I visited a builder of special assembly machines, who also services them at its clients' plants. One station picks small parts, turns them to any angle and sets them down. For it they need a belt-driven pneumatic two-jaw parallel gripper that can turn without end. They want 40 a year, at about 3,500 euros each.

**Work**
- Hold a 0.5 kg part. Each jaw travels 13 mm and gives 80 N at 6 bar.
- Turn either way at up to 150 rev/min, with 3 Nm at the spindle. Give a 24 V home signal once a turn.
- Dry air comes from one 5/2 valve through two 6 mm tubes. Air parts must stand 8 bar.
- Dry assembly hall, two shifts, a grip every 5 s.

**Fit**
- The spindle lies level, 133 mm from a column face. On a vertical line in that face, centred on the spindle's height, are two 5 mm dowel holes 34 mm apart and clearance holes for two M5 screws 56 mm apart. Two M4 threads lie 38 and 64 mm ahead of the line, 1 mm below spindle height. The column ends 8 mm behind the line.
- The host's motor and wheel, 200 mm from the spindle, drive a ladder belt (9 mm pitch, 10 mm wide) 30 mm behind the line. We supply the belt.
- A rail passes overhead: within 45 mm of the column, stay under 43 mm above the axis. Elsewhere stay within 62 mm above and below it.
- The station's front face lies 6 mm ahead of the dowel line. Fingertips reach at least 120 mm ahead of that face; nothing stands more than 150 mm behind it.
- What turns stays inside a 125 mm circle.
- Under 3 kg.
- The gripper must come off at the machine with the belt in place.

We machine, grind and fold sheet ourselves. Our suppliers cast, forge, mould, extrude, print, weld, harden and plate.

# The design

**What turns, and what the column holds**

Three loads matter: 80 N at each jaw with the part held far out in front, 3 Nm on the spindle, and 8 bar in everything that holds air. The part's weight is small beside them. With rubber pads (friction about 0.5) and 75 N a side, the grip holds 2 × 75 × 0.5 = 75 N against 5 N of weight.

The first choice is where the cylinder goes. It could stand still behind the housing and pull a rod through a hollow spindle, which saves a rotary union. But then the closing force of some 260 N crosses a turning thrust joint and loads the front bearing whenever a part is carried, and the gripper can't come off without uncoupling the rod. I put the piston in the gripper, so that its force closes inside one body, and bring the air through a two-passage union at the rear.

The belt wheel gets 20 teeth, a pitch diameter of 57.5 mm. For 3 Nm the belt pulls 3 / 0.0288 = 104 N. Sixteen teeth would need 130 N and leave 1.5 mm of metal over the keyway. More teeth would push the belt, and the cover above it, up toward the rail. At 20 the rungs reach 31 mm above the axis, and the stepped cover starts at 34.

For the housing I compare a casting with bolted plates. A casting tool at, say, 15,000 euros puts 375 euros on each of the first 40 units, over a tenth of the price. Milling from solid means a 4 kg billet, mostly turned to chips. So it is two 12 mm plates of 6061, held 58 mm apart by an end wall and two square bars, with 2 mm sheet covers. Steel plates would add about 1.7 kg and break the mass limit.

Left open where the belt leaves, the housing would let fingers follow the belt into the wheel. An end cover lets out the belt through two slots 12 mm wide, and the sensor's cable through a notch. From its face to the wheel's teeth it is 135 − 31 = 104 mm; ISO 13857 asks for 100 mm behind slots of that width. The run beyond it needs the machine's own guard. The slots aren't sealed, which suits a dry hall only.

Of the housing, only the front plate is fastened to the column, on an edge 12 mm thick. The belt pulls 24 mm behind that edge, a tipping moment of 104 × 24 = 2.5 Nm. The M5 screws sit 6 mm from the edge and would take 416 N, with little stiffness at the fingers. An angle bracket dowelled to the plate's face reaches the column's M4 threads. The nearer one is 44 mm from the edge and needs only 57 N for the same moment.

**A spindle with air inside**

The front bearing is a 6812, 60 mm in the bore. The load doesn't need that size; the air holes, four screws and a dowel within its bore do. The rear one is a 6806, floating under a 90 N wave spring that preloads both. With the belt between them, the front bearing takes about 57 N of its pull and the rear 47 N.

The spindle is 7075. It holds about 100 cm³, so steel would add half a kilogram and use up the margin. A hub plate slips into the front of the 60 mm bearing, while the spindle's own journal fills the rest. Undo the hub's four M3 screws and the gripper comes away; bearing, belt wheel and belt stay. Two O-rings seal the air across the 0.2 mm gap between hub and spindle. A 4 mm dowel 19.2 mm off the axis could carry the whole torque alone, at 156 N.

In the union a hardened 420 rotor turns in an aluminium body. At 150 rev/min its 16 mm tracks run at 0.13 m/s, for two shifts a day. Plain O-rings would rub there all the time, so three PTFE rings do the rubbing, each on an O-ring that stands still. The rotor steps down from 17 to 16 to 15 mm, so neither bearing scrapes a seal track on its way on. A pin in a loose hole of the rear cap stops the body from turning without forcing it out of line.

**Eighty newtons at the end of a long finger**

A 25 mm bore with an 8 mm rod closes with 0.6 × π/4 × (25² − 8²) = 264 N. Two bell-crank levers, with arms of 12 and 16.5 mm, turn a 9.5 mm piston stroke into 13 mm at each jaw, and give 264 / 2 × 12 / 16.5 = 96 N. The ratio stays the same over the whole stroke, because each nose slides in its groove or socket square to that part's travel. A 20 mm bore would give only 58 N. A wedge with the same ratio needs a face at 54° to the axis; at friction 0.15 it passes on 69 N, also too little.

The guide decides whether that force reaches the part. The pads press some 55 mm ahead of the lever's nose. On plain greased slides (friction 0.15) over a 35 mm jaw, 96 N falls to 96 / (1 + 0.3 × 55 / 35) = 65 N, and to less when the jaw is open. So each jaw rolls between two V gibs, on 2 × 2 mm bearing rollers in brass cages. Jaws and gibs are 16MnCr5, case hardened and ground. The upper gib is dowelled; the lower can be pushed in by 0.3 mm to take out the play. Cages creep, so the ends of their recesses in the body, a stop block at the middle of each gib and washers at its ends keep them in.

The gripper body is hard-anodised 7075: a neck 30 mm thick round the cylinder and a head 25 mm thick round the levers. The cylinder cap is trapped between body and hub. At 8 bar it pushes with 0.8 × π/4 × 26² = 425 N, which two M4 screws carry at 24 MPa. The fingers are milled 7075, 58 mm long. Where the inner screw's counterbore leaves 9.7 mm of metal, 96 N bends them to about 24 MPa.

At this volume everything we make is sawn, milled, turned or cut from sheet. Pins, rollers, seals, bearings, fittings and belt are bought.

**Tubes, signal, assembly**

The two supply tubes end at the standing union. On the turning side, two short loops run from elbows on the hub round the neck to flow controls underneath. No cable turns: an M8 inductive sensor in the housing reads a steel flag on the spindle across 1 mm, and its cable is clipped clear of the belt.

The gripper is built first, without its fingers and flow controls; the elbows are tightened on the bare hub, where a spanner can reach them. The spindle, with flag and belt wheel, goes into the front bearing from behind and the gripper is screwed on from the front. Sensor, spacer, wall, bars, rear plate and rear bearing follow, then the union. The end cover is screwed on next. The belt is threaded through its slots, laid round the wheel and spliced before the other covers go on.

**Against the brief**

- Jaw travel 13 mm: met.
- 80 N a jaw: missed at the pads. I expect 80 N at the jaw after seals and levers, but about 75 N at the pads. Before release, a spring in a longer cylinder must push the piston shut with at least 35 N: 75 × (264 + 35) / 264 = 85 N, to be tested. It loads levers and fingers a little more.
- 0.5 kg part: met, by the grip sum above.
- Endless turning: met by layout. 3 Nm at 150 rev/min: the key sees only 3 / 0.016 = 188 N, but the belt and its splice aren't shown to stand 104 N plus seal drag. The drag is to be tested, and the belt maker's permitted pull obtained, before release.
- Home signal: to be tested, since the flag shows the 8 mm sensor an edge only 3 mm thick. There is no angle sensor, so the host counts from home.
- 8 bar: stresses are low, as in the cylinder's 2 mm wall with 0.8 × 26 / (2 × 2) = 5 MPa, where 7075 yields near 500; leakage while turning is to be tested.
- Two-shift life: to be tested, first of all the small guide rollers and the union's seals.
- A grip every 5 s: met; at 50 mm/s, opening and closing take 2 × 9.5 / 50 = 0.4 s.
- Column: met, with pins 34 and M5 threads 56 mm apart, 133 mm from the spindle, and bracket holes 38 and 64 mm ahead, 1 mm low. Tubes: met, two of 6 mm. Belt: met in pitch (9 mm), width (10 mm) and plane (30 mm behind the line); its length depends on the size of the host's wheel, which the builder must tell us. Drawn tight, it clears the end cover's slots if that wheel is level with the spindle and has 12 to 22 teeth, which is to be checked at the station.
- Height: met, 56.2 mm of 62 above and below over the screw heads, and 38.2 mm of 43 under the rail. The step leaves 51 mm clear of the column, for 45 asked.
- Reach: met, 134 mm ahead for 120 asked. Behind: met, about 134 mm of 150 to the outside of a tube.
- Turning circle: met, about 109 mm of 125 over the air loops.
- Mass: between 2.5 and 3 kg from the volumes, to be weighed with the spring and the longer cylinder, which that leaves out.
- Gripper off with the belt on: met, but the air loops and flow controls cover the hub's lower screws and must come off first, and the elbows' outlets must be turned up off the upper two.
- Price: not costed; parts and hours have still to be summed against 3,500 euros. The plate housing, the lack of tooling and the bought pins and rollers serve it.

One weak spot stays open: the rear bearing's inner ring is held by its fit alone, so every spindle is gauged there. The ring must also be bonded with retaining compound, which the model doesn't show yet.

Another is graver. Nothing holds the jaws shut if the air fails, so the part can drop. The spring that the pads need anyway must hold it: its 10 N a side grips with 2 × 10 × 0.5 = 10 N against 5 N of weight, though the jaws then close whenever the air is off. Its wire and its length have still to be worked out, for 16 hours × 720 × 250 days = 2.9 million grips a year, and with them how much longer the cylinder gets. The model doesn't yet have the spring or the longer cylinder.

design.py (build123d, millimetres) builds the pieces and their assembly, and ends with product, the parts list, where each made piece names the folder of its shop programs. Its other words: bodies: what moves as one, the first standing still; joins: how the copies of a body hold; joints: a tree, each at 0 in the pose drawn; flexible: thin and springy; stops: copies that meet at the end of a range; loops: pins that close a linkage; couples: gears, screws, belts and cables; cables: drawn only; order: each copy with the way it comes from, and how far; show: about six seconds of the product at work; stands: false if it is held, hung or bolted down; mounted: what a wall, door or bench holds; along: threaded on before the wire is fixed; planet: wheels on a carrier; part_of: the larger machine; in_place: wound, tied or threaded where it sits; yearly: how many are made in a year; spec: the ratings, loads, sizes and flows of such a product; drives: what moves each axis; tools: tool points with their payload; tolerances: datums, sizes and fits that matter, by piece. Part 1 of 3:

FILE: design.py
"""Belt-driven rotary gripper module: a two-jaw air gripper on an endless spindle, fed through a rotary union."""
import math
from itertools import accumulate

from build123d import *

# Module frame: X along the housing toward the belt, Y up, Z along the spindle toward the fingers;
# the origin is on the spindle axis at the front face. What turns has the same frame, turned by ROLL.

# ---- Threads and fits
PITCH = {2: 0.4, 3: 0.5, 4: 0.7, 5: 0.8}
CLEARANCE = {2: 2.2, 3: 3.4, 4: 4.5, 5: 5.5}
COUNTERBORE = {3: 6, 4: 7.6, 5: 9.2}
LEAD_IN = 0.5
PRESS = 0.04  # bronze bushes and plugs, on the diameter
DOWEL_PRESS = 0.02  # a dowel's tight hole is reamed under size
DOWEL_ROOM = 0.5  # its loose hole is so much deeper
JOURNAL = 0.01  # k6, on the diameter
REAR_JOURNAL_LIMITS = (0.002, 0.017)  # ISO 286, from k5 to m5: only its fit keeps the rear bearing's inner ring from creeping
SLIP = 0.04  # pilots and running fits, off the shaft

# ---- Housing
X_CLOSED, X_STEP, X_OPEN = -52, 80, 133
HALF_HEIGHT, LOW_TOP, DEPTH = 52, 34, 82
PLATE, WALL, BAR, COVER = 12, 11, 12, 2
INSIDE = DEPTH - 2 * PLATE
STEP_RADIUS = 3.5  # room for the step cover's bend
COVER_BEND = 2
WALL_X = X_CLOSED + WALL / 2
TIE_Y = HALF_HEIGHT - BAR / 2
BARS = [(X_STEP - BAR / 2, TIE_Y), (X_OPEN - BAR / 2, -TIE_Y)]
WALL_TIES = [(WALL_X, TIE_Y), (WALL_X, -TIE_Y)]
TIES = WALL_TIES + BARS
TIE_SINK, TIE_THREAD = 6, 7.2
WALL_DOWELS = [(WALL_X, 32), (WALL_X, -32)]
DOWEL_DEPTH = 6
COVER_SCREW_Z = [-DEPTH / 2 + 17, -DEPTH / 2 - 17]
TOP_SCREWS = [(x, z) for x in (WALL_X, BARS[0][0]) for z in COVER_SCREW_Z]
BOTTOM_SCREWS = [(x, z) for x in (WALL_X, BARS[1][0]) for z in COVER_SCREW_Z]
STEP_SCREW_X = 110
STEP_SCREWS = [(STEP_SCREW_X, -PLATE / 2), (STEP_SCREW_X, PLATE / 2 - DEPTH)]
COVER_THREAD = 7.5
END_COVER_FRONT = -15  # 1 behind the column's end
END_COVER_SCREWS = [(24, PLATE / 2 - DEPTH), (-24, PLATE / 2 - DEPTH), (-TIE_Y, -DEPTH / 2)]  # y and z: two in the rear plate's edge, one in the lower bar
BELT_SLOT_W, BELT_SLOTS = 12, [(18, LOW_TOP + COVER), (-40, -18)]  # y from and to; narrow enough to keep fingers off the sprocket
CABLE_NOTCH = (21.5, 9, 6)  # its middle's y, width and depth
HOST_PINS = [(X_OPEN, y, -PLATE / 2) for y in (17, -17)]
HOST_PIN, HOST_PIN_DEPTH = 5, 10
HOST_SCREWS = [(X_OPEN, y, -PLATE / 2) for y in (28, -28)]
HOST_THREAD = 10
SPARE_HOLES = [(53, 25), (73, 25)]
REAR_POCKET = (36, 102, -38, 22)  # lightening pocket in the rear plate, x and y from and to
WALL_POCKET = (68, 40)  # lightening pocket in the end wall
POCKET_DEPTH, POCKET_RADIUS = 8, 8
RING_OD, RING_ID, RING_T, RING_PCD = 98, 75, 2.5, 87
RING_THREAD = 7

# ---- Bracket
BRACKET_LEG, BRACKET_WIDTH, BRACKET_T, BRACKET_Y = 70, 17.5, 13, -1
BRACKET_RADIUS, BRACKET_CORNER, BRACKET_SINK = 12, 6, 4.5
BRACKET_HOLES = (32, 58)  # from the heel, on both legs
BRACKET_DOWELS = (12, 45)

# ---- Bearings: bore, outside, width
FRONT_BEARING = (60, 78, 10)  # 6812
REAR_BEARING = (30, 42, 7)  # 6806
UNION_BEARINGS = [(17, 23, 4), (15, 21, 4)]  # 6703 in front of the seals and 6702 behind them, so that neither passes over a seal's track
FRONT_SHOULDER = 74
RING_WALL, UNION_RING_WALL = 2, 0.8  # of the bearings' rings
NIP = 0.2  # the front bearing is up to 0.15 under its width: both its rings stand so much proud, and are clamped
FRONT_BEARING_Z = NIP - FRONT_BEARING[2]  # its rear face

# ---- Hub and spindle
ROLL = 19
HUB_OD, HUB_FACE, HUB_LIP = 74, 2, 1.3
HUB_BACK = -3  # an adapter plate that slips into the bearing's bore
NOSE_Z = HUB_BACK - NIP  # the spindle's front face
HUB_PCD, HUB_SINK, HUB_THREAD = 52, 3.2, 9
HUB_DOWEL, HUB_DOWEL_DEPTH = (-17.5, -8), 8
HEAD_POCKET = (8, 4.5)  # in the spindle, for the heads of the gripper's screws
HUB_SEAL, HUB_SEAL_DEPTH = (6, 1.5), 1.05  # squeezed 17 to 27 % across the nip
FLANGE_D, FLANGE_BACK = FRONT_BEARING[0] + 2 * RING_WALL, -22
COLLAR_D, COLLAR_BACK = 38, -31
SHAFT_D, SHAFT_END = REAR_BEARING[0], -80
SEAT_D = 32  # under the sprocket
REAR_BEARING_Z = -78  # its rear face
AIR_X, AIR_Y = 5.5, 20.5
AIR_BORE, AIR_BORE_DEPTH, AIR_CROSS_Z, AIR_HOLE = 5.5, 64.5, -17.5, 3
CROSS_HOLE, PLUG_D, PLUG_LENGTH, PLUG_SEAT = 3.3, 4, 4, 5
FACE_SEAL, FACE_SEAL_DEPTH = (6, 1), 0.8
KEY_W, KEY_H, KEY_L, KEY_SINK, KEY_Z = 8, 7, 18, 4, -40.5  # DIN 6885, one size under the shaft's

# ---- Sprocket and belt
BELT_PITCH, BELT_WIDTH, BELT_Z, RUNG_D, STRAND = 9, 10, -36, 4.4, 2
TEETH, TOOTH_WIDTH, TOOTH_HEIGHT, ROOT_RADIUS = 20, 4.4, 2.2, 2.3
PITCH_RADIUS = BELT_PITCH / 2 / math.sin(math.pi / TEETH)
SPROCKET_HUB, SPROCKET_BACK, SET_SCREW_Z, KEYWAY_TOP = 48, -51, -44.5, SEAT_D / 2 + 3.3
SLACK_LOOP = [(60, -28.7), (105, -30.5), (133, -35), (158, -44.5), (180, -48), (203, -44), (219, -34), (229, -19),
              (230, -3), (221, 14), (205, 24.5), (180, 29.5), (145, 29.5), (90, 28.8)]
SPLICE_RUNG, SPLICE_CORE = TEETH // 2 + 17, 3  # the splice is as thick as a rung, so that it seats in the sprocket

# ---- Home sensor
FLAG_T, FLAG_TIP, FLAG_ROOT, FLAG_FOOT, FLAG_W, FLAG_BLADE = 3, 37.5, 21, 31, 20, 9
FLAG_SCREWS = [(26, 5), (26, -5)]
FLAG_THREAD = 6
SENSOR_D, SENSOR_L, SENSOR_HOLE, SENSOR_GAP, SENSOR_Z = 8, 35, 8.3, 1, FLANGE_BACK - FLAG_T / 2
SENSOR_SCREWS = [(63, -6), (63, -15)]
HOLDER_T, HOLDER_X, HOLDER_TOE, HOLDER_Y, HOLDER_H = 1.5, 51, 69, (-21, 9), 20
CLIP_X, CLIP_SCREW_Y, CABLE_Y, CABLE_D, CLIP_T, CLIP_THREAD = 104, 10, 17, 3.3, 1, 6
CORES_D, STRIPPED = 1.2, 5

# ---- Rear cap and rotary union
CAP_SIZE, CAP_T, CAP_CORNER, CAP_SCREW_PITCH = 54, 8, 3, 38
CAP_BACK = -DEPTH - CAP_T
CAP_SPIGOT, CAP_RECESS, CAP_RECESS_Z, CAP_BORE = 2, 36, -86, 31
ROTOR_D, ROTOR_END = 16, -129  # the seals' tracks: 52 HRC, ground to Ra 0.2, greased
ROTOR_FLANGE_D, ROTOR_FLANGE_BACK = SHAFT_D + 2 * RING_WALL, -85
ROTOR_SHOULDER_D = UNION_BEARINGS[0][0] + 2 * UNION_RING_WALL
ROTOR_LIP = REAR_BEARING_Z - 0.4  # clear of the bearing, so that the rotor always closes on its face seals
ROTOR_PCD, ROTOR_THREAD, ROTOR_DOWEL = 24.5, 8, (0, -11.5)
ROTOR_AIR_X, ROTOR_AIR = 4.3, 3.5
WAIST_D, WAIST_W = 15, 3.4  # the cross holes open in waists, under the seals' way in
UNION_D, UNION_FRONT, UNION_BACK, UNION_EDGE = 38, -90.5, -126, 2.5
UNION_SEATS = (-95, -122)  # floors of the bearing seats
UNION_SEALS = [-98.5 - 10.3 * k for k in range(3)]
CHAMBERS = [(a + b) / 2 for a, b in zip(UNION_SEALS, UNION_SEALS[1:])]  # open, close
UNION_PORTS = [(-1, -103.5), (1, -116)]  # side and station: open, close
UNION_BORE, CHAMBER_D, CHAMBER_W, SEAT_RELIEF = ROTOR_D + 0.2, 18, 6.5, (0.8, 0.3)
GLIDE_GROOVE, GLIDE_RING, GLIDE_O_RING = (ROTOR_D + 4.9, 2.2), (0.95, 2), (17.5, 1.8)  # rotary seal in an ISO 7425-2 groove: a PTFE ring on an O-ring that stands still
PORT_SEAT, PORT_SEAT_D, PORT_THREAD, PORT_HOLE = 18, 11, 4.8, 2.4
UNION_PIN, UNION_PIN_D, UNION_PIN_HOLE, UNION_PIN_DEPTH = (16.6, 0), 2.5, 2.9, 5
CIRCLIP_Z, CIRCLIP_GROOVE, CIRCLIP_SECTION = UNION_SEATS[1] - UNION_BEARINGS[1][2], (14.4, 1.3), (1.75, 1.2)  # snap ring SW 15
CORD, GLAND, SLIDING_GLAND, GROOVE_W = 1.5, 1.25, 1.3, 2  # radial O-rings: cord, gland depth at rest and sliding, groove width
SEAL_RAMP = 1.4  # a seal climbs 0.5 in this length, at 20 degrees

# ---- Gripper body
HEAD_W, HEAD_T, NECK_W, NECK_T = 70, 25, 46, 30
NECK_END, SHOULDER_Z, BODY_FRONT, NECK_RADIUS = 30.5, 41, 64, 5.5
RAMP_RUN = (NECK_T - HEAD_T) / 2 / math.tan(math.radians(30))
BEVEL_FOOT, BEVEL_X, BEVEL_TURN, BEVEL_ANGLE, BEVEL_RADIUS = 6, 24, 32, 30, 4
BEVEL_Z = 30
BORE_D, BORE_END = 25, 27  # fine bored and hard anodised
MOUTH_D, MOUTH_END, MOUTH_LEAD = 26, 8.2, 0.8  # wider as far as the rear port, so that the piston's seal passes clear of its edge
ROD_D, ROD_BUSH_D, ROD_BUSH_L, ROD_HOLE = 8, 14, 8, 8.3
WELL_D, WELL_FLOOR = 14.5, 38.2
ROOT_RELIEF = 0.4  # the rod's hole is countersunk for the root under the rod's head, so that the pads end the closing stroke
LEVER_SLOT_L, LEVER_SLOT_W, LEVER_SLOT_FLOOR = 61, 6.4, 40
JAW_SLOT_W, JAW_SLOT_FLOOR = 10.4, 60
CAGE_WAY_X, CAGE_WAY_Y, CAGE_WAY_W, CAGE_WAY_FLOOR = 7.6, 6, 2, 61.9  # room for the cages' rear legs; its inner end stops a cage that has crept
PIVOT_X, PIVOT_Z, PIVOT_D, PIVOT_L = 17, 48.5, 6, 22
BUSH_D, BUSH_FLANGE_D, BUSH_FLANGE_T, BUSH_SINK_D = 8, 10, 1.5, 10.2
BUSH_SINK = (HEAD_T - PIVOT_L) / 2 + BUSH_FLANGE_T  # the pin is pressed flush with both flanges, between a flat punch and an anvil
PORT_X, PORT_Z, PORT_DEPTH = -12, (7, 25.5), 12
MOUNT_X, MOUNT_THREAD, MOUNT_DOWEL = 17.5, 8.5, (17.5, 7)
SWITCH_HOLES, SWITCH_THREAD = [(3, 58.5), (26, 58.5)], 3
PRELOAD_X, PRELOAD_Z, PRELOAD_THREAD = (-23.3, -11.8, 11.8, 23.3), 61.9, 4.8

# ---- Piston and levers
JAW_STROKE, ARM_IN, ARM_OUT = 13, 12, 16.5
SWING = math.degrees(math.asin(JAW_STROKE / 2 / ARM_OUT))
PISTON_STROKE = JAW_STROKE * ARM_IN / ARM_OUT
LEVER_T, LEVER_HUB, NOSE_IN, NOSE_OUT, ARM_ROOT, ARM_TIP, LEVER_RADIUS = 6, 11, 5, 6, 6.8, 2, 1.7
NOSE_T, NOSE_STEP, LEVER_PLAY = 2.8, 9, 0.1  # the jaw's arm is thinner from the step on; the play is to each bush
PISTON_L, PISTON_BOSS_D, PISTON_BOSS_H, PISTON_SOCKET, PISTON_PLAY = 9, 18, 2, 1.5, 0.4
BAND_Z, BAND_W, BAND_T = 2.15, 2.5, 1.5  # the wear band, which keeps the piston's metal off the bore
PISTON_Z = BORE_END - PISTON_STROKE - PISTON_L  # its rear face, jaws closed
PISTON_SEAL_Z, ROD_END_SEAL, ROD_END_RECESS = 5.2, (4, 1), 6.4
ROD_Z = PISTON_Z + PISTON_L - PISTON_SOCKET  # the rod's rear end, jaws closed
ROD_GROOVE = 27.7  # from the rod's rear end to the middle of its groove
SPOOL_D, SPOOL_STEM, SPOOL_CHEEK, ROD_ROOT, ROD_THREAD, DRIVER_SLOT = 14, 4.5, 2.5, 0.5, 6.5, (1.5, 1)
END_CAP_D, END_CAP_T, END_CAP_PLUG, END_CAP_BOSS_D, END_CAP_L = 28, 2, 3.7, 14, 8
END_CAP_RECESS = END_CAP_T + 0.1  # in the hub; the body seats on the hub, not on the cap

# ---- Jaws, guide and fingers
JAW_T, JAW_BACK, JAW_FRONT, JAW_INNER, JAW_OUTER = 10, 60.4, 76, 0.4, 36
JAW_NOTCH, JAW_RADIUS = (3.3, 71.5), 2.1
SOCKET_X, SOCKET_W, SOCKET_TOP, SOCKET_MOUTH, SOCKET_RADIUS = PIVOT_X - JAW_STROKE / 2, 5, 68.5, 1.2, 1  # for the lever's nose, between the raceways
TARGET, TARGET_THREAD = (10.3, 72.3), 5.6
JAW_END_HOLE, JAW_END_THREAD = (JAW_OUTER, 0, 67.5), 3
GIB_T, GIB_SCREW_Y, GIB_THREAD = 4, 9, 4.6
GIB_FRONT, GUIDE_Z = BODY_FRONT + GIB_T, BODY_FRONT + GIB_T / 2
GIB_SCREW_X, GIB_MIDDLE_X, GIB_DOWEL = (-29, -6, 6, 29), (-17.5, 17.5), 2.5
GIB_END_Y, GIB_END_THREAD = 6.7, 3.3
GIB_PROUD, GIB_SLACK_HOLE = 0.3, 2.6  # the adjusting gib stands out, so that the preload screws' heads can push it in by as much
# The guide: a square V on each gib faces a square V groove in the jaw, with two rows of greased rollers in an angled cage between them
ROLLER_D, ROLLER_L, ROLLERS, ROLLER_PITCH = 2, 2, 6, 3.2
GIB_APEX, GIB_NOSE, GROOVE_FLOOR = 4.3, 4.7, 3.3  # where the gib's flanks would meet, and the flats that end both Vs
JAW_APEX, CAGE_APEX = GIB_APEX - ROLLER_D * math.sqrt(2), GIB_APEX - ROLLER_D / math.sqrt(2)
CAGE_L, CAGE_T, CAGE_LEG, CAGE_GAP = 20, 1.2, 4.8, 0.2
ROLLER_ROW, WINDOW, WINDOW_RADIUS = 2.8, (ROLLER_D + 0.1, ROLLER_L + 0.3), 0.5  # along a leg from the cage's apex
CAGE_X = HEAD_W / 2 - CAGE_GAP - JAW_STROKE / 2 - CAGE_L / 2  # its middle, jaws closed; it travels half as far as its jaw
STOP_W, STOP_T, STOP_SINK, STOP_INNER, OIL_HOLE = 5, 4, 1.5, 5.2, 2
OIL_WAY = (3.2, 2.5)  # leads the oil round the stop's screw, to the guide and the levers' well
PAD_T, FINGER_L, FINGER_SHOULDER, FINGER_TIP = 3, 58, 23, (3, 6.5)
FINGER_X = (12.2, 25, 34.5)  # outer side of the nose, the shoulder and the foot
FINGER_SCREW_X, FINGER_DOWEL_X, FINGER_SEAT, FINGER_THREAD = (16.5, 28), (6, 22.3), 4, 7.1
FINGER_RADIUS, FINGER_EDGE = 1.6, 0.8
LIP_W, LIP_Z = 5, 5.4  # a land where the outer counterbore runs out of the slope
SMALL_DOWEL_DEPTH = 4

# ---- Air fittings and tubes
TUBE_OD, TUBE_ID = 6, 4
ELBOW_H, ELBOW_NECK, THROTTLE_H, OUTLET_L, SOCKET_START = 10.5, 3.5, 6.3, 17.5, 7
THROTTLE_TURN = (15, 197)  # outlets, from +X toward +Z
SUPPLY_TURN = (172, 198)
OPEN_LOOP = [(34.5, 15, 13), (38.5, 1, 14), (33, -13, 15), (19, -20.2, 14.3)]
CLOSE_LOOP = [(-42, 16, 13), (-51, 1, 14), (-45, -15.5, 16.5)]
OPEN_SUPPLY = [(-50, -31.5, -92.5), (-81, -30, -77.5), (-119, -27.5, -57.5), (-158, -16, -38.5), (-197, 9, -20)]
CLOSE_SUPPLY = [(-44, 26, -129.5), (-89, -1, -125.5), (-116, -10.5, -116.5), (-150, -16.5, -102), (-190, -5, -83)]
SLEEVE_START, SLEEVE_L, SLEEVE_D = 19, 22, 6.8

AXIS_HEIGHT = HALF_HEIGHT + COVER + 2.2
FRONT, REAR, UP, DOWN, RIGHT, LEFT = (0, 0, 1), (0, 0, -1), (0, 1, 0), (0, -1, 0), (1, 0, 0), (-1, 0, 0)
ON_BASE = (Align.CENTER, Align.CENTER, Align.MIN)
UNDER_TOP = (Align.CENTER, Align.CENTER, Align.MAX)


def polar(radius, angle):
    return radius * math.cos(math.radians(angle)), radius * math.sin(math.radians(angle))


def at_z(points, z):
    return [(x, y, z) for x, y in points]


def at_y(points, y):
    return [(x, y, z) for x, z in points]


def facing(points, way):
    """Places on a face that looks along way."""
    return [Plane(point, z_dir=way).location for point in points]


RING_SCREWS = [polar(RING_PCD / 2, angle) for angle in range(0, 360, 90)]
HUB_SCREWS = [polar(HUB_PCD / 2, angle) for angle in range(45, 360, 90)]
ROTOR_SCREWS = [polar(ROTOR_PCD / 2, angle) for angle in range(45, 360, 90)]
CAP_SCREWS = [(i * CAP_SCREW_PITCH / 2, j * CAP_SCREW_PITCH / 2) for i in (-1, 1) for j in (-1, 1)]
BRACKET_SCREWS = [(X_OPEN - d, BRACKET_Y) for d in BRACKET_HOLES]
BRACKET_PINS = [(X_OPEN - d, BRACKET_Y) for d in BRACKET_DOWELS]
AIR_PORTS = [(AIR_X, AIR_Y), (-AIR_X, AIR_Y)]
AIR_BORES = [(AIR_X, 0), (-AIR_X, 0)]
ROTOR_BORES = [(-side * ROTOR_AIR_X, z) for (side, _), z in zip(UNION_PORTS, CHAMBERS)]
MOUNT_SCREWS = [(MOUNT_X, 0), (-MOUNT_X, 0)]
PIVOTS = [(PIVOT_X, PIVOT_Z), (-PIVOT_X, PIVOT_Z)]
GRIPPER_PORTS = [(PORT_X, -NECK_T / 2, z) for z in PORT_Z]
PRELOAD_SCREWS = [(x, -HEAD_T / 2, PRELOAD_Z) for x in PRELOAD_X]
GIB_DOWELS = [(x, GIB_SCREW_Y) for x in GIB_MIDDLE_X]
GIB_SCREWS = [(x, GIB_SCREW_Y) for x in GIB_SCREW_X] + [(x, -GIB_SCREW_Y) for x in sorted(GIB_SCREW_X + GIB_MIDDLE_X)]
ROLLER_X = [(k - (ROLLERS - 1) / 2) * ROLLER_PITCH for k in range(ROLLERS)]
CAGE_LEGS = [Pos(0, CAGE_APEX, GUIDE_Z) * Rot(angle, 0, 0) for angle in (45, -45)]  # front and rear; Y runs along the leg


# ---- Features
def tap_drill(d):
    return round(d - PITCH[d], 2)


def drill_depth(d, thread):
    return thread + 1.5 * PITCH[d] + 0.05


def holes(points, way, d, depth):
    """Plain holes, sunk into a face that looks along way."""
    with Locations(*facing(points, way)):
        Cylinder(d / 2, depth, align=UNDER_TOP, mode=Mode.SUBTRACT)


def countersinks(points, way, d, size=LEAD_IN):
    with Locations(*facing(points, way)):
        Cone(d / 2, d / 2 + size, size, align=UNDER_TOP, mode=Mode.SUBTRACT)


def tapped_holes(points, way, d, thread):
    holes(points, way, d, thread)
    holes(points, way, tap_drill(d), drill_depth(d, thread))


def ream_depth(depth, press):
    return depth if press else depth + DOWEL_ROOM


def dowel_holes(points, way, d, depth, press=0):
    """Reamed for a dowel that goes in by depth, with a lead-in; the drill goes a little deeper."""
    depth = ream_depth(depth, press)
    holes(points, way, d - press, depth)
    holes(points, way, d - 0.2, depth + 0.6)
    countersinks(points, way, d - press, 0.3)


def counterbores(points, way, d, sink, depth):
    holes(points, way, COUNTERBORE[d], sink)
    holes(points, way, CLEARANCE[d], depth)


def contour(rows):
    """(diameter, z) corners of a turned face; a third number breaks that corner by a chamfer."""
    corners = []
    for k, (d, z, *size) in enumerate(rows):
        for other in (rows[k - 1], rows[(k + 1) % len(rows)]) if size else ():
            run = math.hypot((other[0] - d) / 2, other[1] - z)
            corners.append((d + (other[0] - d) * size[0] / run, z + (other[1] - z) * size[0] / run))
        if not size:
            corners.append((d, z))
    return corners


def half_section(rows):
    with BuildSketch(Plane.XZ) as section:
        Polygon(*[(d / 2, z) for d, z in contour(rows)], align=None)
    return section.sketch


def groove(inner, outer, z, width):
    """A ring groove, centred on z."""
    revolve(half_section([(inner, z - width / 2), (outer, z - width / 2), (outer, z + width / 2), (inner, z + width / 2)]), Axis.Z, mode=Mode.SUBTRACT)


def corners_at(sketch, *points):
    return [min(sketch.vertices(), key=lambda v: math.hypot(v.X - x, v.Y - y)) for x, y in points]


# ---- Housing
def plate_outline():
    with BuildSketch() as outline:
        Polygon((X_CLOSED, -HALF_HEIGHT), (X_OPEN, -HALF_HEIGHT), (X_OPEN, LOW_TOP), (X_STEP, LOW_TOP), (X_STEP, HALF_HEIGHT), (X_CLOSED, HALF_HEIGHT), align=None)
        fillet(corners_at(outline, (X_STEP, LOW_TOP)), STEP_RADIUS)
    return outline.sketch


def make_front_plate():
    with BuildPart() as plate:
        extrude(plate_outline(), PLATE, dir=REAR)
        holes([(0, 0, 0)], FRONT, FRONT_BEARING[1], -FRONT_BEARING_Z)
        holes([(0, 0, 0)], FRONT, FRONT_SHOULDER, PLATE)
        countersinks([(0, 0, 0)], FRONT, FRONT_BEARING[1])
        counterbores(at_z(TIES, 0), FRONT, 5, TIE_SINK, PLATE)
        tapped_holes(at_z(RING_SCREWS, 0), FRONT, 4, RING_THREAD)
        holes(at_z(SPARE_HOLES + BRACKET_SCREWS, 0), FRONT, 4, PLATE)
        holes(at_z(SENSOR_SCREWS, 0), FRONT, 3, PLATE)
        dowel_holes(at_z(BRACKET_PINS, 0), FRONT, 4, DOWEL_DEPTH, DOWEL_PRESS)
        dowel_holes(at_z(WALL_DOWELS, -PLATE), REAR, 4, DOWEL_DEPTH)
        tapped_holes([(CLIP_X, CLIP_SCREW_Y, -PLATE)], REAR, 3, CLIP_THREAD)
        tapped_holes(at_y(STEP_SCREWS[:1], LOW_TOP), UP, 4, COVER_THREAD)
        # The host's face: two ISO 2338 dowels of 5 and two M5 holes
        dowel_holes(HOST_PINS, RIGHT, HOST_PIN, HOST_PIN_DEPTH, DOWEL_PRESS)
        tapped_holes(HOST_SCREWS, RIGHT, 5, HOST_THREAD)
    return plate.part


def rear_pocket():
    x0, x1, y0, y1 = REAR_POCKET
    with BuildSketch(Plane.XY.offset(PLATE - DEPTH)) as pocket:
        with Locations(((x0 + x1) / 2, (y0 + y1) / 2)):
            RectangleRounded(x1 - x0, y1 - y0, POCKET_RADIUS)
    return pocket.sketch


def make_rear_plate():
    inner = PLATE - DEPTH
    with BuildPart() as plate:
        extrude(plate_outline().moved(Pos(0, 0, inner)), PLATE, dir=REAR)
        extrude(rear_pocket(), POCKET_DEPTH, dir=REAR, mode=Mode.SUBTRACT)
        holes([(0, 0, -DEPTH)], REAR, REAR_BEARING[1], PLATE)
        countersinks([(0, 0, -DEPTH)], REAR, REAR_BEARING[1])
        counterbores(at_z(TIES, -DEPTH), REAR, 5, TIE_SINK, PLATE)
        holes(at_z(CAP_SCREWS, -DEPTH), REAR, 4, PLATE)
        dowel_holes(at_z(WALL_DOWELS, inner), FRONT, 4, DOWEL_DEPTH)
        tapped_holes(at_y(STEP_SCREWS[1:], LOW_TOP), UP, 4, COVER_THREAD)
        tapped_holes([(X_OPEN, y, z) for y, z in END_COVER_SCREWS[:2]], RIGHT, 4, COVER_THREAD)
    return plate.part


def wall_pocket():
    with BuildSketch(Plane((X_CLOSED + WALL, 0, -DEPTH / 2), x_dir=UP, z_dir=RIGHT)) as pocket:
        RectangleRounded(*WALL_POCKET, POCKET_RADIUS)
    return pocket.sketch


def make_end_wall():
    with BuildPart() as wall:
        with Locations((WALL_X, 0, -DEPTH / 2)):
            Box(WALL, 2 * HALF_HEIGHT, INSIDE)
        extrude(wall_pocket(), POCKET_DEPTH, dir=LEFT, mode=Mode.SUBTRACT)
        for z, way in ((-PLATE, FRONT), (PLATE - DEPTH, REAR)):
            tapped_holes(at_z(WALL_TIES, z), way, 5, TIE_THREAD)
            dowel_holes(at_z(WALL_DOWELS, z), way, 4, DOWEL_DEPTH, DOWEL_PRESS)
        for y, way in ((HALF_HEIGHT, UP), (-HALF_HEIGHT, DOWN)):
            tapped_holes([(WALL_X, y, z) for z in COVER_SCREW_Z], way, 4, COVER_THREAD)
    return wall.part


def make_cross_bar():
    with BuildPart() as bar:
        with Locations((0, 0, -DEPTH / 2)):
            Box(BAR, BAR, INSIDE)
        tapped_holes([(0, 0, -PLATE)], FRONT, 5, TIE_THREAD)
        tapped_holes([(0, 0, PLATE - DEPTH)], REAR, 5, TIE_THREAD)
        holes([(0, BAR / 2, z) for z in COVER_SCREW_Z], UP, 4, BAR)
        tapped_holes([(BAR / 2, 0, END_COVER_SCREWS[2][1])], RIGHT, 4, COVER_THREAD)  # the end cover's, used in the lower bar
    return bar.part


def flat_cover(x_end, screws):
    """A cover's blank: X as in the module, Y from the front face to the rear."""
    with BuildSketch() as blank:
        with Locations((X_CLOSED, 0)):
            Rectangle(x_end - X_CLOSED, DEPTH, align=Align.MIN)
        with Locations(*[(x, -z) for x, z in screws]):
            Circle(CLEARANCE[4] / 2, mode=Mode.SUBTRACT)
    return blank.sketch


def make_top_cover():
    with BuildPart() as cover:
        extrude(flat_cover(X_STEP, TOP_SCREWS), COVER)
    return cover.part


def make_bottom_cover():
    with BuildPart() as cover:
        extrude(flat_cover(X_OPEN, BOTTOM_SCREWS), COVER)
    return cover.part


def make_end_cover():
    """Its blank: X is the module's Y, Y the module's Z."""
    notch_y, notch_w, notch_depth = CABLE_NOTCH
    with BuildPart() as cover:
        with BuildSketch():
            with Locations((-HALF_HEIGHT - COVER, -DEPTH)):
                Rectangle(HALF_HEIGHT + LOW_TOP + 2 * COVER, DEPTH + END_COVER_FRONT, align=Align.MIN)
            for low, high in BELT_SLOTS:
                with Locations(((low + high) / 2, BELT_Z)):
                    Rectangle(high - low, BELT_SLOT_W, mode=Mode.SUBTRACT)
            with Locations((notch_y, END_COVER_FRONT)):
                Rectangle(notch_w, 2 * notch_depth, mode=Mode.SUBTRACT)
            with Locations(*END_COVER_SCREWS):
                Circle(CLEARANCE[4] / 2, mode=Mode.SUBTRACT)
        extrude(amount=COVER)
    return cover.part


RISER = HALF_HEIGHT + COVER - LOW_TOP


def make_step_cover():
    with BuildPart() as cover:
        with BuildSketch(Plane.XZ) as side:
            Polygon((X_STEP, 0), (X_OPEN, 0), (X_OPEN, COVER), (X_STEP + COVER, COVER), (X_STEP + COVER, RISER), (X_STEP, RISER), align=None)
            fillet(corners_at(side, (X_STEP + COVER, COVER)), COVER_BEND)
            fillet(corners_at(side, (X_STEP, 0)), COVER_BEND + COVER)
        extrude(amount=-DEPTH)
        holes([(x, -z, COVER) for x, z in STEP_SCREWS], FRONT, CLEARANCE[4], COVER)
    return cover.part


def make_retaining_ring():
    with BuildPart() as ring:
        with BuildSketch():
            Circle(RING_OD / 2)
            Circle(RING_ID / 2, mode=Mode.SUBTRACT)
            with Locations(*RING_SCREWS):
                Circle(CLEARANCE[4] / 2, mode=Mode.SUBTRACT)
        extrude(amount=RING_T)
    return ring.part


def bracket_outline():
    """The heel is the origin; the foot runs along -X, the arm along +Z."""
    leg, width = BRACKET_LEG, BRACKET_WIDTH
    with BuildSketch(Plane.XZ) as outline:
        Polygon((0, 0), (0, leg), (-width, leg), (-width, width), (-leg, width), (-leg, 0), align=None)
        fillet(corners_at(outline, (-width, width)), BRACKET_RADIUS)
        chamfer(corners_at(outline, (-width, leg), (-leg, width)), BRACKET_CORNER)
    return outline.sketch


def make_bracket():
    with BuildPart() as bracket:
        extrude(bracket_outline(), BRACKET_T / 2, both=True)
        top = BRACKET_WIDTH + 1
        counterbores([(-d, 0, top) for d in BRACKET_HOLES], FRONT, 4, BRACKET_SINK + 1, top)
        counterbores([(-top, 0, d) for d in BRACKET_HOLES], LEFT, 4, BRACKET_SINK + 1, top)
        dowel_holes([(-d, 0, 0) for d in BRACKET_DOWELS], REAR, 4, DOWEL_DEPTH)
    return bracket.part


def cap_outline():
    with BuildSketch(Plane.XY.offset(-DEPTH)) as outline:
        RectangleRounded(CAP_SIZE, CAP_SIZE, CAP_CORNER)
    return outline.sketch


def make_rear_cap():
    nose = CAP_SPIGOT - DEPTH
    with BuildPart() as cap:
        extrude(cap_outline(), CAP_T, dir=REAR)
        revolve(half_section([(0, -DEPTH), (REAR_BEARING[1] - SLIP, -DEPTH), (REAR_BEARING[1] - SLIP, nose, 0.3), (0, nose)]), Axis.Z)
        holes([(0, 0, nose)], FRONT, CAP_RECESS, nose - CAP_RECESS_Z)
        holes([(0, 0, nose)], FRONT, CAP_BORE, nose - CAP_BACK)
        holes(at_z(CAP_SCREWS, CAP_BACK), REAR, CLEARANCE[4], CAP_T)
        holes(at_z([UNION_PIN], CAP_BACK), REAR, UNION_PIN_HOLE, CAP_T)
    return cap.part


def make_sensor_bracket():
    """Its foot lies on z = 0; it goes onto the front plate turned over about X."""
    x, t = HOLDER_X, HOLDER_T
    with BuildPart() as bracket:
        with BuildSketch(Plane.XZ.offset(HOLDER_Y[0])) as side:
            Polygon((x, 0), (HOLDER_TOE, 0), (HOLDER_TOE, t), (x + t, t), (x + t, HOLDER_H), (x, HOLDER_H), align=None)
            fillet(corners_at(side, (x + t, t)), t)
            fillet(corners_at(side, (x, 0)), 2 * t)
        extrude(amount=HOLDER_Y[1] - HOLDER_Y[0])
        holes([(sx, -sy, t) for sx, sy in SENSOR_SCREWS], FRONT, CLEARANCE[3], t)
        holes([(x, 0, -SENSOR_Z - PLATE)], LEFT, SENSOR_HOLE, t)
    return bracket.part


# ---- Spindle
HUB_SECTION = [(0, HUB_FACE - END_CAP_RECESS), (END_CAP_D, HUB_FACE - END_CAP_RECESS), (END_CAP_D, HUB_FACE, 0.3), (HUB_OD, HUB_FACE, 0.3),
               (HUB_OD, HUB_FACE - HUB_LIP), (FLANGE_D, HUB_FACE - HUB_LIP), (FLANGE_D, NIP), (FRONT_BEARING[0] - SLIP, NIP),
               (FRONT_BEARING[0] - SLIP, HUB_BACK, LEAD_IN), (0, HUB_BACK)]
HUB_T = HUB_FACE - HUB_BACK


def make_hub():
    with BuildPart() as hub:
        revolve(half_section(HUB_SECTION), Axis.Z)
        counterbores(at_z(HUB_SCREWS, HUB_FACE), FRONT, 3, HUB_SINK, HUB_T)
        holes(at_z(MOUNT_SCREWS, HUB_FACE), FRONT, CLEARANCE[4], HUB_T)
        holes(at_z(AIR_PORTS, HUB_FACE), FRONT, 5, HUB_T)  # M5 air ports
        dowel_holes(at_z([MOUNT_DOWEL], HUB_FACE), FRONT, 3, SMALL_DOWEL_DEPTH, DOWEL_PRESS)
        holes(at_z([MOUNT_DOWEL], HUB_FACE), FRONT, 2.8, HUB_T)
        dowel_holes(at_z([HUB_DOWEL], HUB_BACK), REAR, 4, HUB_T)
    return hub.part


SPINDLE_SECTION = [(0, NOSE_Z), (FRONT_BEARING[0] + JOURNAL, NOSE_Z, LEAD_IN), (FRONT_BEARING[0] + JOURNAL, FRONT_BEARING_Z), (FLANGE_D, FRONT_BEARING_Z, 0.3),
                   (FLANGE_D, FLANGE_BACK, LEAD_IN), (COLLAR_D, FLANGE_BACK), (COLLAR_D, COLLAR_BACK, LEAD_IN), (SEAT_D - SLIP, COLLAR_BACK),
                   (SEAT_D - SLIP, SPROCKET_BACK + 0.5, LEAD_IN), (SHAFT_D + JOURNAL, SPROCKET_BACK + 0.5), (SHAFT_D + JOURNAL, REAR_BEARING_Z + 0.5),
                   (SHAFT_D - SLIP, REAR_BEARING_Z), (SHAFT_D - SLIP, SHAFT_END, LEAD_IN), (0, SHAFT_END)]
HUB_SEAL_D = HUB_SEAL[0] + 2 * HUB_SEAL[1]
FACE_SEAL_D = FACE_SEAL[0] + 2 * FACE_SEAL[1]
KEY_FLOOR = SEAT_D / 2 - KEY_SINK


def key_outline():
    with BuildSketch(Plane((0, KEY_FLOOR, KEY_Z), x_dir=FRONT, z_dir=UP)) as outline:
        SlotOverall(KEY_L, KEY_W)
    return outline.sketch


def make_spindle():
    rim = [(x, FLANGE_D / 2, AIR_CROSS_Z) for x, _ in AIR_BORES]
    with BuildPart() as spindle:
        revolve(half_section(SPINDLE_SECTION), Axis.Z)
        extrude(key_outline(), KEY_SINK, dir=UP, mode=Mode.SUBTRACT)
        # Two air passages: along the shaft, up the flange, out at its face
        holes(at_z(AIR_BORES, SHAFT_END), REAR, AIR_BORE, AIR_BORE_DEPTH)
        holes(rim, UP, CROSS_HOLE, FLANGE_D / 2)
        holes(rim, UP, PLUG_D, PLUG_SEAT)  # the expander plug's hole: 4 +0.1, with a step to stand on
        holes(at_z(AIR_PORTS, NOSE_Z), FRONT, AIR_HOLE, NOSE_Z - AIR_CROSS_Z)
        holes(at_z(AIR_PORTS, NOSE_Z), FRONT, HUB_SEAL_D, HUB_SEAL_DEPTH)
        holes(at_z(AIR_BORES, SHAFT_END), REAR, FACE_SEAL_D, FACE_SEAL_DEPTH)
        tapped_holes(at_z(HUB_SCREWS, NOSE_Z), FRONT, 3, HUB_THREAD)
        holes(at_z(MOUNT_SCREWS, NOSE_Z), FRONT, *HEAD_POCKET)
        dowel_holes(at_z([HUB_DOWEL], NOSE_Z), FRONT, 4, HUB_DOWEL_DEPTH, DOWEL_PRESS)
        tapped_holes(at_z(FLAG_SCREWS, FLANGE_BACK), REAR, 3, FLAG_THREAD)
        tapped_holes(at_z(ROTOR_SCREWS, SHAFT_END), REAR, 3, ROTOR_THREAD)
        dowel_holes(at_z([ROTOR_DOWEL], SHAFT_END), REAR, 3, SMALL_DOWEL_DEPTH, DOWEL_PRESS)
    return spindle.part


TIP_D = round(2 * (PITCH_RADIUS + TOOTH_HEIGHT), 1)
SPROCKET_SECTION = [(SEAT_D, COLLAR_BACK, LEAD_IN), (SPROCKET_HUB, COLLAR_BACK, LEAD_IN), (SPROCKET_HUB, BELT_Z + TOOTH_WIDTH / 2),
                    (TIP_D, BELT_Z + TOOTH_WIDTH / 2, 0.8), (TIP_D, BELT_Z - TOOTH_WIDTH / 2, 0.8), (SPROCKET_HUB, BELT_Z - TOOTH_WIDTH / 2),
                    (SPROCKET_HUB, SPROCKET_BACK, LEAD_IN), (SEAT_D, SPROCKET_BACK, LEAD_IN)]
GAP_FLANK = 25  # degrees from the gap's middle line


def tooth_gap():
    """The seat of one rung on +X, with straight flanks that run out past the tips."""
    x, y = polar(ROOT_RADIUS, 90 + GAP_FLANK)
    dx, dy = polar(5, GAP_FLANK)
    with BuildSketch() as gap:
        with BuildLine(Pos(PITCH_RADIUS, 0)):
            ThreePointArc((x, y), (-ROOT_RADIUS, 0), (x, -y))
            Polyline((x, -y), (x + dx, -y - dy), (x + dx, y + dy), (x, y))
        make_face()
    return gap.sketch


def make_sprocket():
    length, gap = COLLAR_BACK - SPROCKET_BACK, tooth_gap()
    with BuildPart() as sprocket:
        revolve(half_section(SPROCKET_SECTION), Axis.Z)
        with BuildSketch(Plane.XY.offset(BELT_Z)):
            with PolarLocations(0, TEETH):
                add(gap)
        extrude(amount=TOOTH_WIDTH, both=True, mode=Mode.SUBTRACT)
        with Locations((KEYWAY_TOP / 2, 0, COLLAR_BACK)):  # DIN 6885 keyway
            Box(KEYWAY_TOP, KEY_W, length, align=UNDER_TOP, mode=Mode.SUBTRACT)
        holes([(SPROCKET_HUB / 2, 0, SET_SCREW_Z)], RIGHT, 5, SPROCKET_HUB / 2)
        holes([(0, SPROCKET_HUB / 2, SET_SCREW_Z)], UP, 5, SPROCKET_HUB / 2)
    return sprocket.part


SPACER_L = SPROCKET_BACK - REAR_BEARING_Z - REAR_BEARING[2]
SPACER_SECTION = [(SHAFT_D + 0.1, 0, 0.3), (COLLAR_D, 0, 0.3), (COLLAR_D, 2 - SPACER_L, 0.3), (ROTOR_FLANGE_D, 2 - SPACER_L),
                  (ROTOR_FLANGE_D, -SPACER_L, 0.3), (SHAFT_D + 0.1, -SPACER_L, 0.3)]


def make_spacer():
    with BuildPart() as spacer:
        revolve(half_section(SPACER_SECTION), Axis.Z)
    return spacer.part


def make_flag():
    with BuildPart() as flag:
        with BuildSketch():
            with Locations(((FLAG_ROOT + FLAG_FOOT) / 2, 0)):
                RectangleRounded(FLAG_FOOT - FLAG_ROOT, FLAG_W, 2)
            with Locations((FLAG_FOOT, 0)):
                Rectangle(2 * (FLAG_FOOT - FLAG_ROOT) - 2, FLAG_BLADE)
            Circle(FLAG_TIP, mode=Mode.INTERSECT)
            with Locations(*FLAG_SCREWS):
                Circle(CLEARANCE[3] / 2, mode=Mode.SUBTRACT)
        extrude(amount=FLAG_T)
    return flag.part


# ---- Rotary union
(FRONT_SEAT_D, _, FRONT_SEAT_L), (REAR_SEAT_D, _, _) = UNION_BEARINGS
ROTOR_SHOULDER_Z, TRACK_START, TRACK_END = UNION_SEATS[0] + FRONT_SEAT_L, UNION_SEATS[0] - LEAD_IN, UNION_SEATS[1] + SEAL_RAMP
ROTOR_SECTION = [(0, SHAFT_END), (SHAFT_D, SHAFT_END), (SHAFT_D, ROTOR_LIP, 0.3), (ROTOR_FLANGE_D, ROTOR_LIP, 0.3),
                 (ROTOR_FLANGE_D, ROTOR_FLANGE_BACK, 0.3), (ROTOR_SHOULDER_D, ROTOR_FLANGE_BACK), (ROTOR_SHOULDER_D, ROTOR_SHOULDER_Z),
                 (FRONT_SEAT_D, ROTOR_SHOULDER_Z), (FRONT_SEAT_D, UNION_SEATS[0]), (ROTOR_D, TRACK_START), (ROTOR_D, TRACK_END),
                 (REAR_SEAT_D, UNION_SEATS[1]), (REAR_SEAT_D, ROTOR_END, LEAD_IN), (0, ROTOR_END)]


def waist(z):
    return [(ROTOR_D, z - WAIST_W / 2 - SEAL_RAMP), (WAIST_D, z - WAIST_W / 2), (WAIST_D, z + WAIST_W / 2), (ROTOR_D, z + WAIST_W / 2 + SEAL_RAMP)]


def make_union_rotor():
    with BuildPart() as rotor:
        revolve(half_section(ROTOR_SECTION), Axis.Z)
        groove(CIRCLIP_GROOVE[0], REAR_SEAT_D, CIRCLIP_Z - CIRCLIP_GROOVE[1] / 2, CIRCLIP_GROOVE[1])
        for x, z in ROTOR_BORES:
            revolve(half_section(waist(z)), Axis.Z, mode=Mode.SUBTRACT)
            holes([(x, 0, SHAFT_END)], FRONT, ROTOR_AIR, SHAFT_END - z + PORT_HOLE)
            holes([(math.copysign(WAIST_D / 2, x), 0, z)], RIGHT if x > 0 else LEFT, PORT_HOLE, WAIST_D / 2 - ROTOR_AIR_X)
        holes(at_z(ROTOR_SCREWS, SHAFT_END), FRONT, CLEARANCE[3], SHAFT_END - ROTOR_FLANGE_BACK)
        holes(at_z([ROTOR_DOWEL], SHAFT_END), FRONT, 3, SHAFT_END - ROTOR_FLANGE_BACK)
    return rotor.part


def bearing_seat(outside, face, floor, relief):
    """From the union's end face to its bore; the floor touches only the outer ring."""
    clear = outside - 3 * UNION_RING_WALL
    return [(outside, face, 0.3), (outside, floor), (clear, floor), (clear, floor + relief), (UNION_BORE, floor + relief)]


UNION_SECTION = [(UNION_D, UNION_FRONT, 0.3), (UNION_D, UNION_BACK), *bearing_seat(UNION_BEARINGS[1][1], UNION_BACK, UNION_SEATS[1], SEAT_RELIEF[1]),
                 *reversed(bearing_seat(UNION_BEARINGS[0][1], UNION_FRONT, UNION_SEATS[0], -SEAT_RELIEF[0]))]


def make_union_body():
    with BuildPart() as body:
        revolve(half_section(UNION_SECTION), Axis.Z)
        fillet(body.edges().group_by(Axis.Z)[0].sort_by(SortBy.LENGTH)[-1], UNION_EDGE)
        for z in UNION_SEALS:
            groove(ROTOR_D, GLIDE_GROOVE[0], z, GLIDE_GROOVE[1])
        for z in CHAMBERS:
            groove(ROTOR_D, CHAMBER_D, z, CHAMBER_W)
        for side, z in UNION_PORTS:
            way = (0, side, 0)
            holes([(0, side * UNION_D / 2, z)], way, PORT_SEAT_D, UNION_D / 2 - PORT_SEAT)
            tapped_holes([(0, side * PORT_SEAT, z)], way, 5, PORT_THREAD)  # M5 air port
            holes([(0, side * PORT_SEAT, z)], way, PORT_HOLE, PORT_SEAT - ROTOR_D / 2)
        dowel_holes(at_z([UNION_PIN], UNION_FRONT), FRONT, UNION_PIN_D, UNION_PIN_DEPTH, DOWEL_PRESS)
    return body.part


# ---- Gripper
def gripper_outline():
    side = [(NECK_W / 2, HUB_FACE), (NECK_W / 2, NECK_END), (HEAD_W / 2, SHOULDER_Z), (HEAD_W / 2, BODY_FRONT)]
    with BuildSketch(Plane.XZ) as outline:
        Polygon(*side, *[(-x, z) for x, z in reversed(side)], align=None)
        fillet(corners_at(outline, (NECK_W / 2, NECK_END), (-NECK_W / 2, NECK_END)), NECK_RADIUS)
    return outline.sketch


def bevel_section(y):
    """What the neck's bevel takes away at height y; it runs out along the shoulder."""
    inset = (y - BEVEL_FOOT) * math.tan(math.radians(BEVEL_ANGLE))
    x, z = BEVEL_X - inset, BEVEL_Z + inset * math.tan(math.radians(45 - BEVEL_TURN / 2))
    far = HEAD_W / 2 + 5
    with BuildSketch(Plane.XZ.offset(-y)) as section:
        Polygon((x, -3), (far, -3), (far, z + (far - x) * math.tan(math.radians(BEVEL_TURN))), (x, z), align=None)
        fillet(corners_at(section, (x, z)), BEVEL_RADIUS + inset)
    return section.sketch


def lever_slot():
    with BuildSketch(Plane.XY.offset(LEVER_SLOT_FLOOR)) as slot:
        SlotOverall(LEVER_SLOT_L, LEVER_SLOT_W)
    return slot.sketch


ROD_GLAND_D = ROD_D + 2 * SLIDING_GLAND
CYLINDER_SECTION = [(0, HUB_FACE), (MOUTH_D + 2 * MOUTH_LEAD * math.tan(math.radians(30)), HUB_FACE), (MOUTH_D, HUB_FACE + MOUTH_LEAD), (MOUTH_D, MOUTH_END),
                    (BORE_D, MOUTH_END + SEAL_RAMP), (BORE_D, BORE_END), (0, BORE_END)]

def make_gripper_body():
    side = [(NECK_T / 2, HUB_FACE), (NECK_T / 2, NECK_END), (HEAD_T / 2, NECK_END + RAMP_RUN), (HEAD_T / 2, BODY_FRONT)]
    with BuildPart() as bevels:
        loft([bevel_section(BEVEL_FOOT), bevel_section(NECK_T / 2 + 1)], ruled=True)
        mirror(about=Plane.YZ)
        mirror(about=Plane.XZ)
    with BuildPart() as body:
        extrude(gripper_outline(), NECK_T / 2, both=True)
        with BuildSketch(Plane.YZ):
            Polygon(*side, *[(-y, z) for y, z in reversed(side)], align=None)
        extrude(amount=HEAD_W, both=True, mode=Mode.INTERSECT)
        add(bevels.part, mode=Mode.SUBTRACT)
        # Cylinder, rod bush and rod seal
        revolve(half_section(CYLINDER_SECTION), Axis.Z, mode=Mode.SUBTRACT)
        holes([(0, 0, BORE_END)], REAR, ROD_BUSH_D, ROD_BUSH_L)
        holes([(0, 0, BORE_END)], REAR, ROD_GLAND_D, ROD_BUSH_L + GROOVE_W)
        holes([(0, 0, BORE_END)], REAR, ROD_HOLE, WELL_FLOOR - BORE_END)
        tapped_holes(GRIPPER_PORTS, DOWN, 5, PORT_THREAD)  # M5 air ports
        holes(GRIPPER_PORTS, DOWN, PORT_HOLE, PORT_DEPTH)
        tapped_holes(at_z(MOUNT_SCREWS, HUB_FACE), REAR, 4, MOUNT_THREAD)
        dowel_holes(at_z([MOUNT_DOWEL], HUB_FACE), REAR, 3, SMALL_DOWEL_DEPTH)
        # Room for the rod's head, the levers, the jaws and the cages
        holes([(0, 0, BODY_FRONT)], FRONT, WELL_D, BODY_FRONT - WELL_FLOOR)
        countersinks([(0, 0, WELL_FLOOR)], FRONT, ROD_HOLE, ROOT_RELIEF)
        extrude(lever_slot(), BODY_FRONT - LEVER_SLOT_FLOOR, dir=FRONT, mode=Mode.SUBTRACT)
        with Locations((0, 0, JAW_SLOT_FLOOR)):
            Box(HEAD_W, JAW_SLOT_W, BODY_FRONT - JAW_SLOT_FLOOR, align=ON_BASE, mode=Mode.SUBTRACT)
        with BuildSketch(Plane.XY.offset(CAGE_WAY_FLOOR)):
            with GridLocations(2 * CAGE_WAY_X + HEAD_W / 2, 2 * CAGE_WAY_Y, 2, 2):
                SlotOverall(HEAD_W / 2, CAGE_WAY_W)
        extrude(amount=BODY_FRONT - CAGE_WAY_FLOOR, mode=Mode.SUBTRACT)
        # The pivots' bores, with a seat for each bush's flange
        holes(at_y(PIVOTS, HEAD_T / 2), UP, BUSH_D, HEAD_T)
        for side, way in ((1, UP), (-1, DOWN)):
            holes(at_y(PIVOTS, side * HEAD_T / 2), way, BUSH_SINK_D, BUSH_SINK)
            countersinks(at_y(PIVOTS, side * (HEAD_T / 2 - BUSH_SINK)), way, BUSH_D, 0.3)
        tapped_holes(at_z(GIB_SCREWS, BODY_FRONT), FRONT, 2, GIB_THREAD)
        dowel_holes(at_z(GIB_DOWELS, BODY_FRONT), FRONT, GIB_DOWEL, SMALL_DOWEL_DEPTH, DOWEL_PRESS)
        holes(PRELOAD_SCREWS, DOWN, 3, PRELOAD_THREAD)
        holes(PRELOAD_SCREWS, DOWN, tap_drill(3), (HEAD_T - JAW_SLOT_W) / 2)
        tapped_holes(at_y(SWITCH_HOLES, HEAD_T / 2), UP, 2, SWITCH_THREAD)
    return body.part


END_CAP_SECTION = [(0, 0), (END_CAP_D - SLIP, 0, LEAD_IN), (END_CAP_D - SLIP, END_CAP_T), (MOUTH_D - SLIP, END_CAP_T), (MOUTH_D - SLIP, END_CAP_T + END_CAP_PLUG, 0.4),
                   (END_CAP_BOSS_D, END_CAP_T + END_CAP_PLUG), (END_CAP_BOSS_D, END_CAP_L, 0.3), (0, END_CAP_L)]
CAP_SEAL_Z = END_CAP_T + MOUTH_LEAD + GROOVE_W / 2


def make_cylinder_cap():
    with BuildPart() as cap:
        revolve(half_section(END_CAP_SECTION), Axis.Z)
        groove(MOUTH_D - 2 * GLAND, MOUTH_D, CAP_SEAL_Z, GROOVE_W)
    return cap.part


PISTON_SECTION = [(CLEARANCE[4], 0, 2.3), (BORE_D - PISTON_PLAY, 0, 0.4), (BORE_D - PISTON_PLAY, PISTON_L - PISTON_BOSS_H, 0.4), (PISTON_BOSS_D, PISTON_L - PISTON_BOSS_H),
                  (PISTON_BOSS_D, PISTON_L, 0.3), (ROD_D, PISTON_L, 0.3), (ROD_D, PISTON_L - PISTON_SOCKET), (ROD_END_RECESS, PISTON_L - PISTON_SOCKET),
                  (ROD_END_RECESS, PISTON_L - PISTON_SOCKET - FACE_SEAL_DEPTH), (CLEARANCE[4], PISTON_L - PISTON_SOCKET - FACE_SEAL_DEPTH)]
BAND_GROOVE_D = BORE_D - SLIP - 2 * BAND_T


def make_piston():
    with BuildPart() as piston:
        revolve(half_section(PISTON_SECTION), Axis.Z)
        groove(BORE_D - 2 * SLIDING_GLAND, BORE_D, PISTON_SEAL_Z, GROOVE_W)
        groove(BAND_GROOVE_D, BORE_D, BAND_Z, BAND_W)
    return piston.part


SPOOL_GAP = NOSE_IN + 0.1
SPOOL_BACK, ROD_L = ROD_GROOVE - SPOOL_GAP / 2 - SPOOL_CHEEK, ROD_GROOVE + SPOOL_GAP / 2 + SPOOL_CHEEK + 0.5
ROD_SECTION = [(0, 0), (ROD_D - SLIP, 0, 0.4), (ROD_D - SLIP, SPOOL_BACK, ROD_ROOT), (SPOOL_D, SPOOL_BACK, 0.3), (SPOOL_D, ROD_L, 0.3), (0, ROD_L)]


def make_piston_rod():
    with BuildPart() as rod:
        revolve(half_section(ROD_SECTION), Axis.Z)
        groove(SPOOL_STEM, SPOOL_D, ROD_GROOVE, SPOOL_GAP)
        fillet(rod.edges().filter_by(GeomType.CIRCLE).sort_by(SortBy.RADIUS)[:2], ROD_ROOT)
        tapped_holes([(0, 0, 0)], REAR, 4, ROD_THREAD)
        with Locations((0, 0, ROD_L)):
            Box(SPOOL_D, *DRIVER_SLOT, align=UNDER_TOP, mode=Mode.SUBTRACT)
    return rod.part


ROD_BUSH_SECTION = [(ROD_D, 0, 0.3), (ROD_BUSH_D + PRESS, 0, 0.4), (ROD_BUSH_D + PRESS, ROD_BUSH_L, 0.4), (ROD_D, ROD_BUSH_L, 0.3)]
BUSH_L, BUSH_BORE = (PIVOT_L - LEVER_T) / 2 - LEVER_PLAY, PIVOT_D + 0.05
PIVOT_BUSH_SECTION = [(BUSH_BORE, 0, 0.3), (BUSH_FLANGE_D, 0, 0.3), (BUSH_FLANGE_D, BUSH_FLANGE_T), (BUSH_D + PRESS, BUSH_FLANGE_T),
                      (BUSH_D + PRESS, BUSH_L, 0.3), (BUSH_BORE, BUSH_L, 0.2)]


def make_rod_bush():
    with BuildPart() as bush:
        revolve(half_section(ROD_BUSH_SECTION), Axis.Z)
    return bush.part


def make_pivot_bush():
    with BuildPart() as bush:
        revolve(half_section(PIVOT_BUSH_SECTION), Axis.Z)
    return bush.part


def lever_outline():
    """A bell crank: the rod's nose on -X, the jaw's nose on +Y."""
    with BuildSketch() as outline:
        Circle(LEVER_HUB / 2)
        Polygon((0, ARM_ROOT / 2), (-ARM_IN, ARM_TIP / 2), (-ARM_IN, -ARM_TIP / 2), (0, -ARM_ROOT / 2), align=None)
        Polygon((ARM_ROOT / 2, 0), (ARM_TIP / 2, ARM_OUT), (-ARM_TIP / 2, ARM_OUT), (-ARM_ROOT / 2, 0), align=None)
        with Locations((-ARM_IN, 0)):
            Circle(NOSE_IN / 2, mode=Mode.ADD)
        with Locations((0, ARM_OUT)):
            Circle((NOSE_OUT - 0.1) / 2)
        fillet([v for line in outline.edges().filter_by(GeomType.LINE) for v in line.vertices()], LEVER_RADIUS)
    return outline.sketch


LEVER_BORE = PIVOT_D - DOWEL_PRESS


def make_lever():
    with BuildPart() as lever:
        extrude(lever_outline(), LEVER_T / 2, both=True)
        holes([(0, 0, LEVER_T / 2)], FRONT, LEVER_BORE, LEVER_T)
        countersinks([(0, 0, LEVER_T / 2)], FRONT, LEVER_BORE, 0.3)
        with Locations(*[(0, NOSE_STEP, side * (NOSE_T + LEVER_T) / 2) for side in (1, -1)]):
            Box(LEVER_HUB, ARM_OUT, LEVER_T, align=(Align.CENTER, Align.MIN, Align.CENTER), mode=Mode.SUBTRACT)
    return lever.part


def jaw_outline():
    with BuildSketch(Plane.XZ) as outline:
        Polygon((JAW_NOTCH[0], JAW_BACK), (JAW_OUTER, JAW_BACK), (JAW_OUTER, JAW_FRONT), (JAW_INNER, JAW_FRONT), (JAW_INNER, JAW_NOTCH[1]), JAW_NOTCH, align=None)
        fillet(corners_at(outline, JAW_NOTCH), JAW_RADIUS)
    return outline.sketch


def vee(apex, start, end):
    """The corners (y, z) of a square V that opens toward +Y, between two heights."""
    return [(y, GUIDE_Z + side * (y - apex)) for y, side in ((end, -1), (start, -1), (start, 1), (end, 1))]


def jaw_socket():
    with BuildSketch(Plane.XY.offset(JAW_BACK)) as socket:
        with Locations((SOCKET_X, 0)):
            RectangleRounded(NOSE_OUT, SOCKET_W, SOCKET_RADIUS)
    return socket.sketch
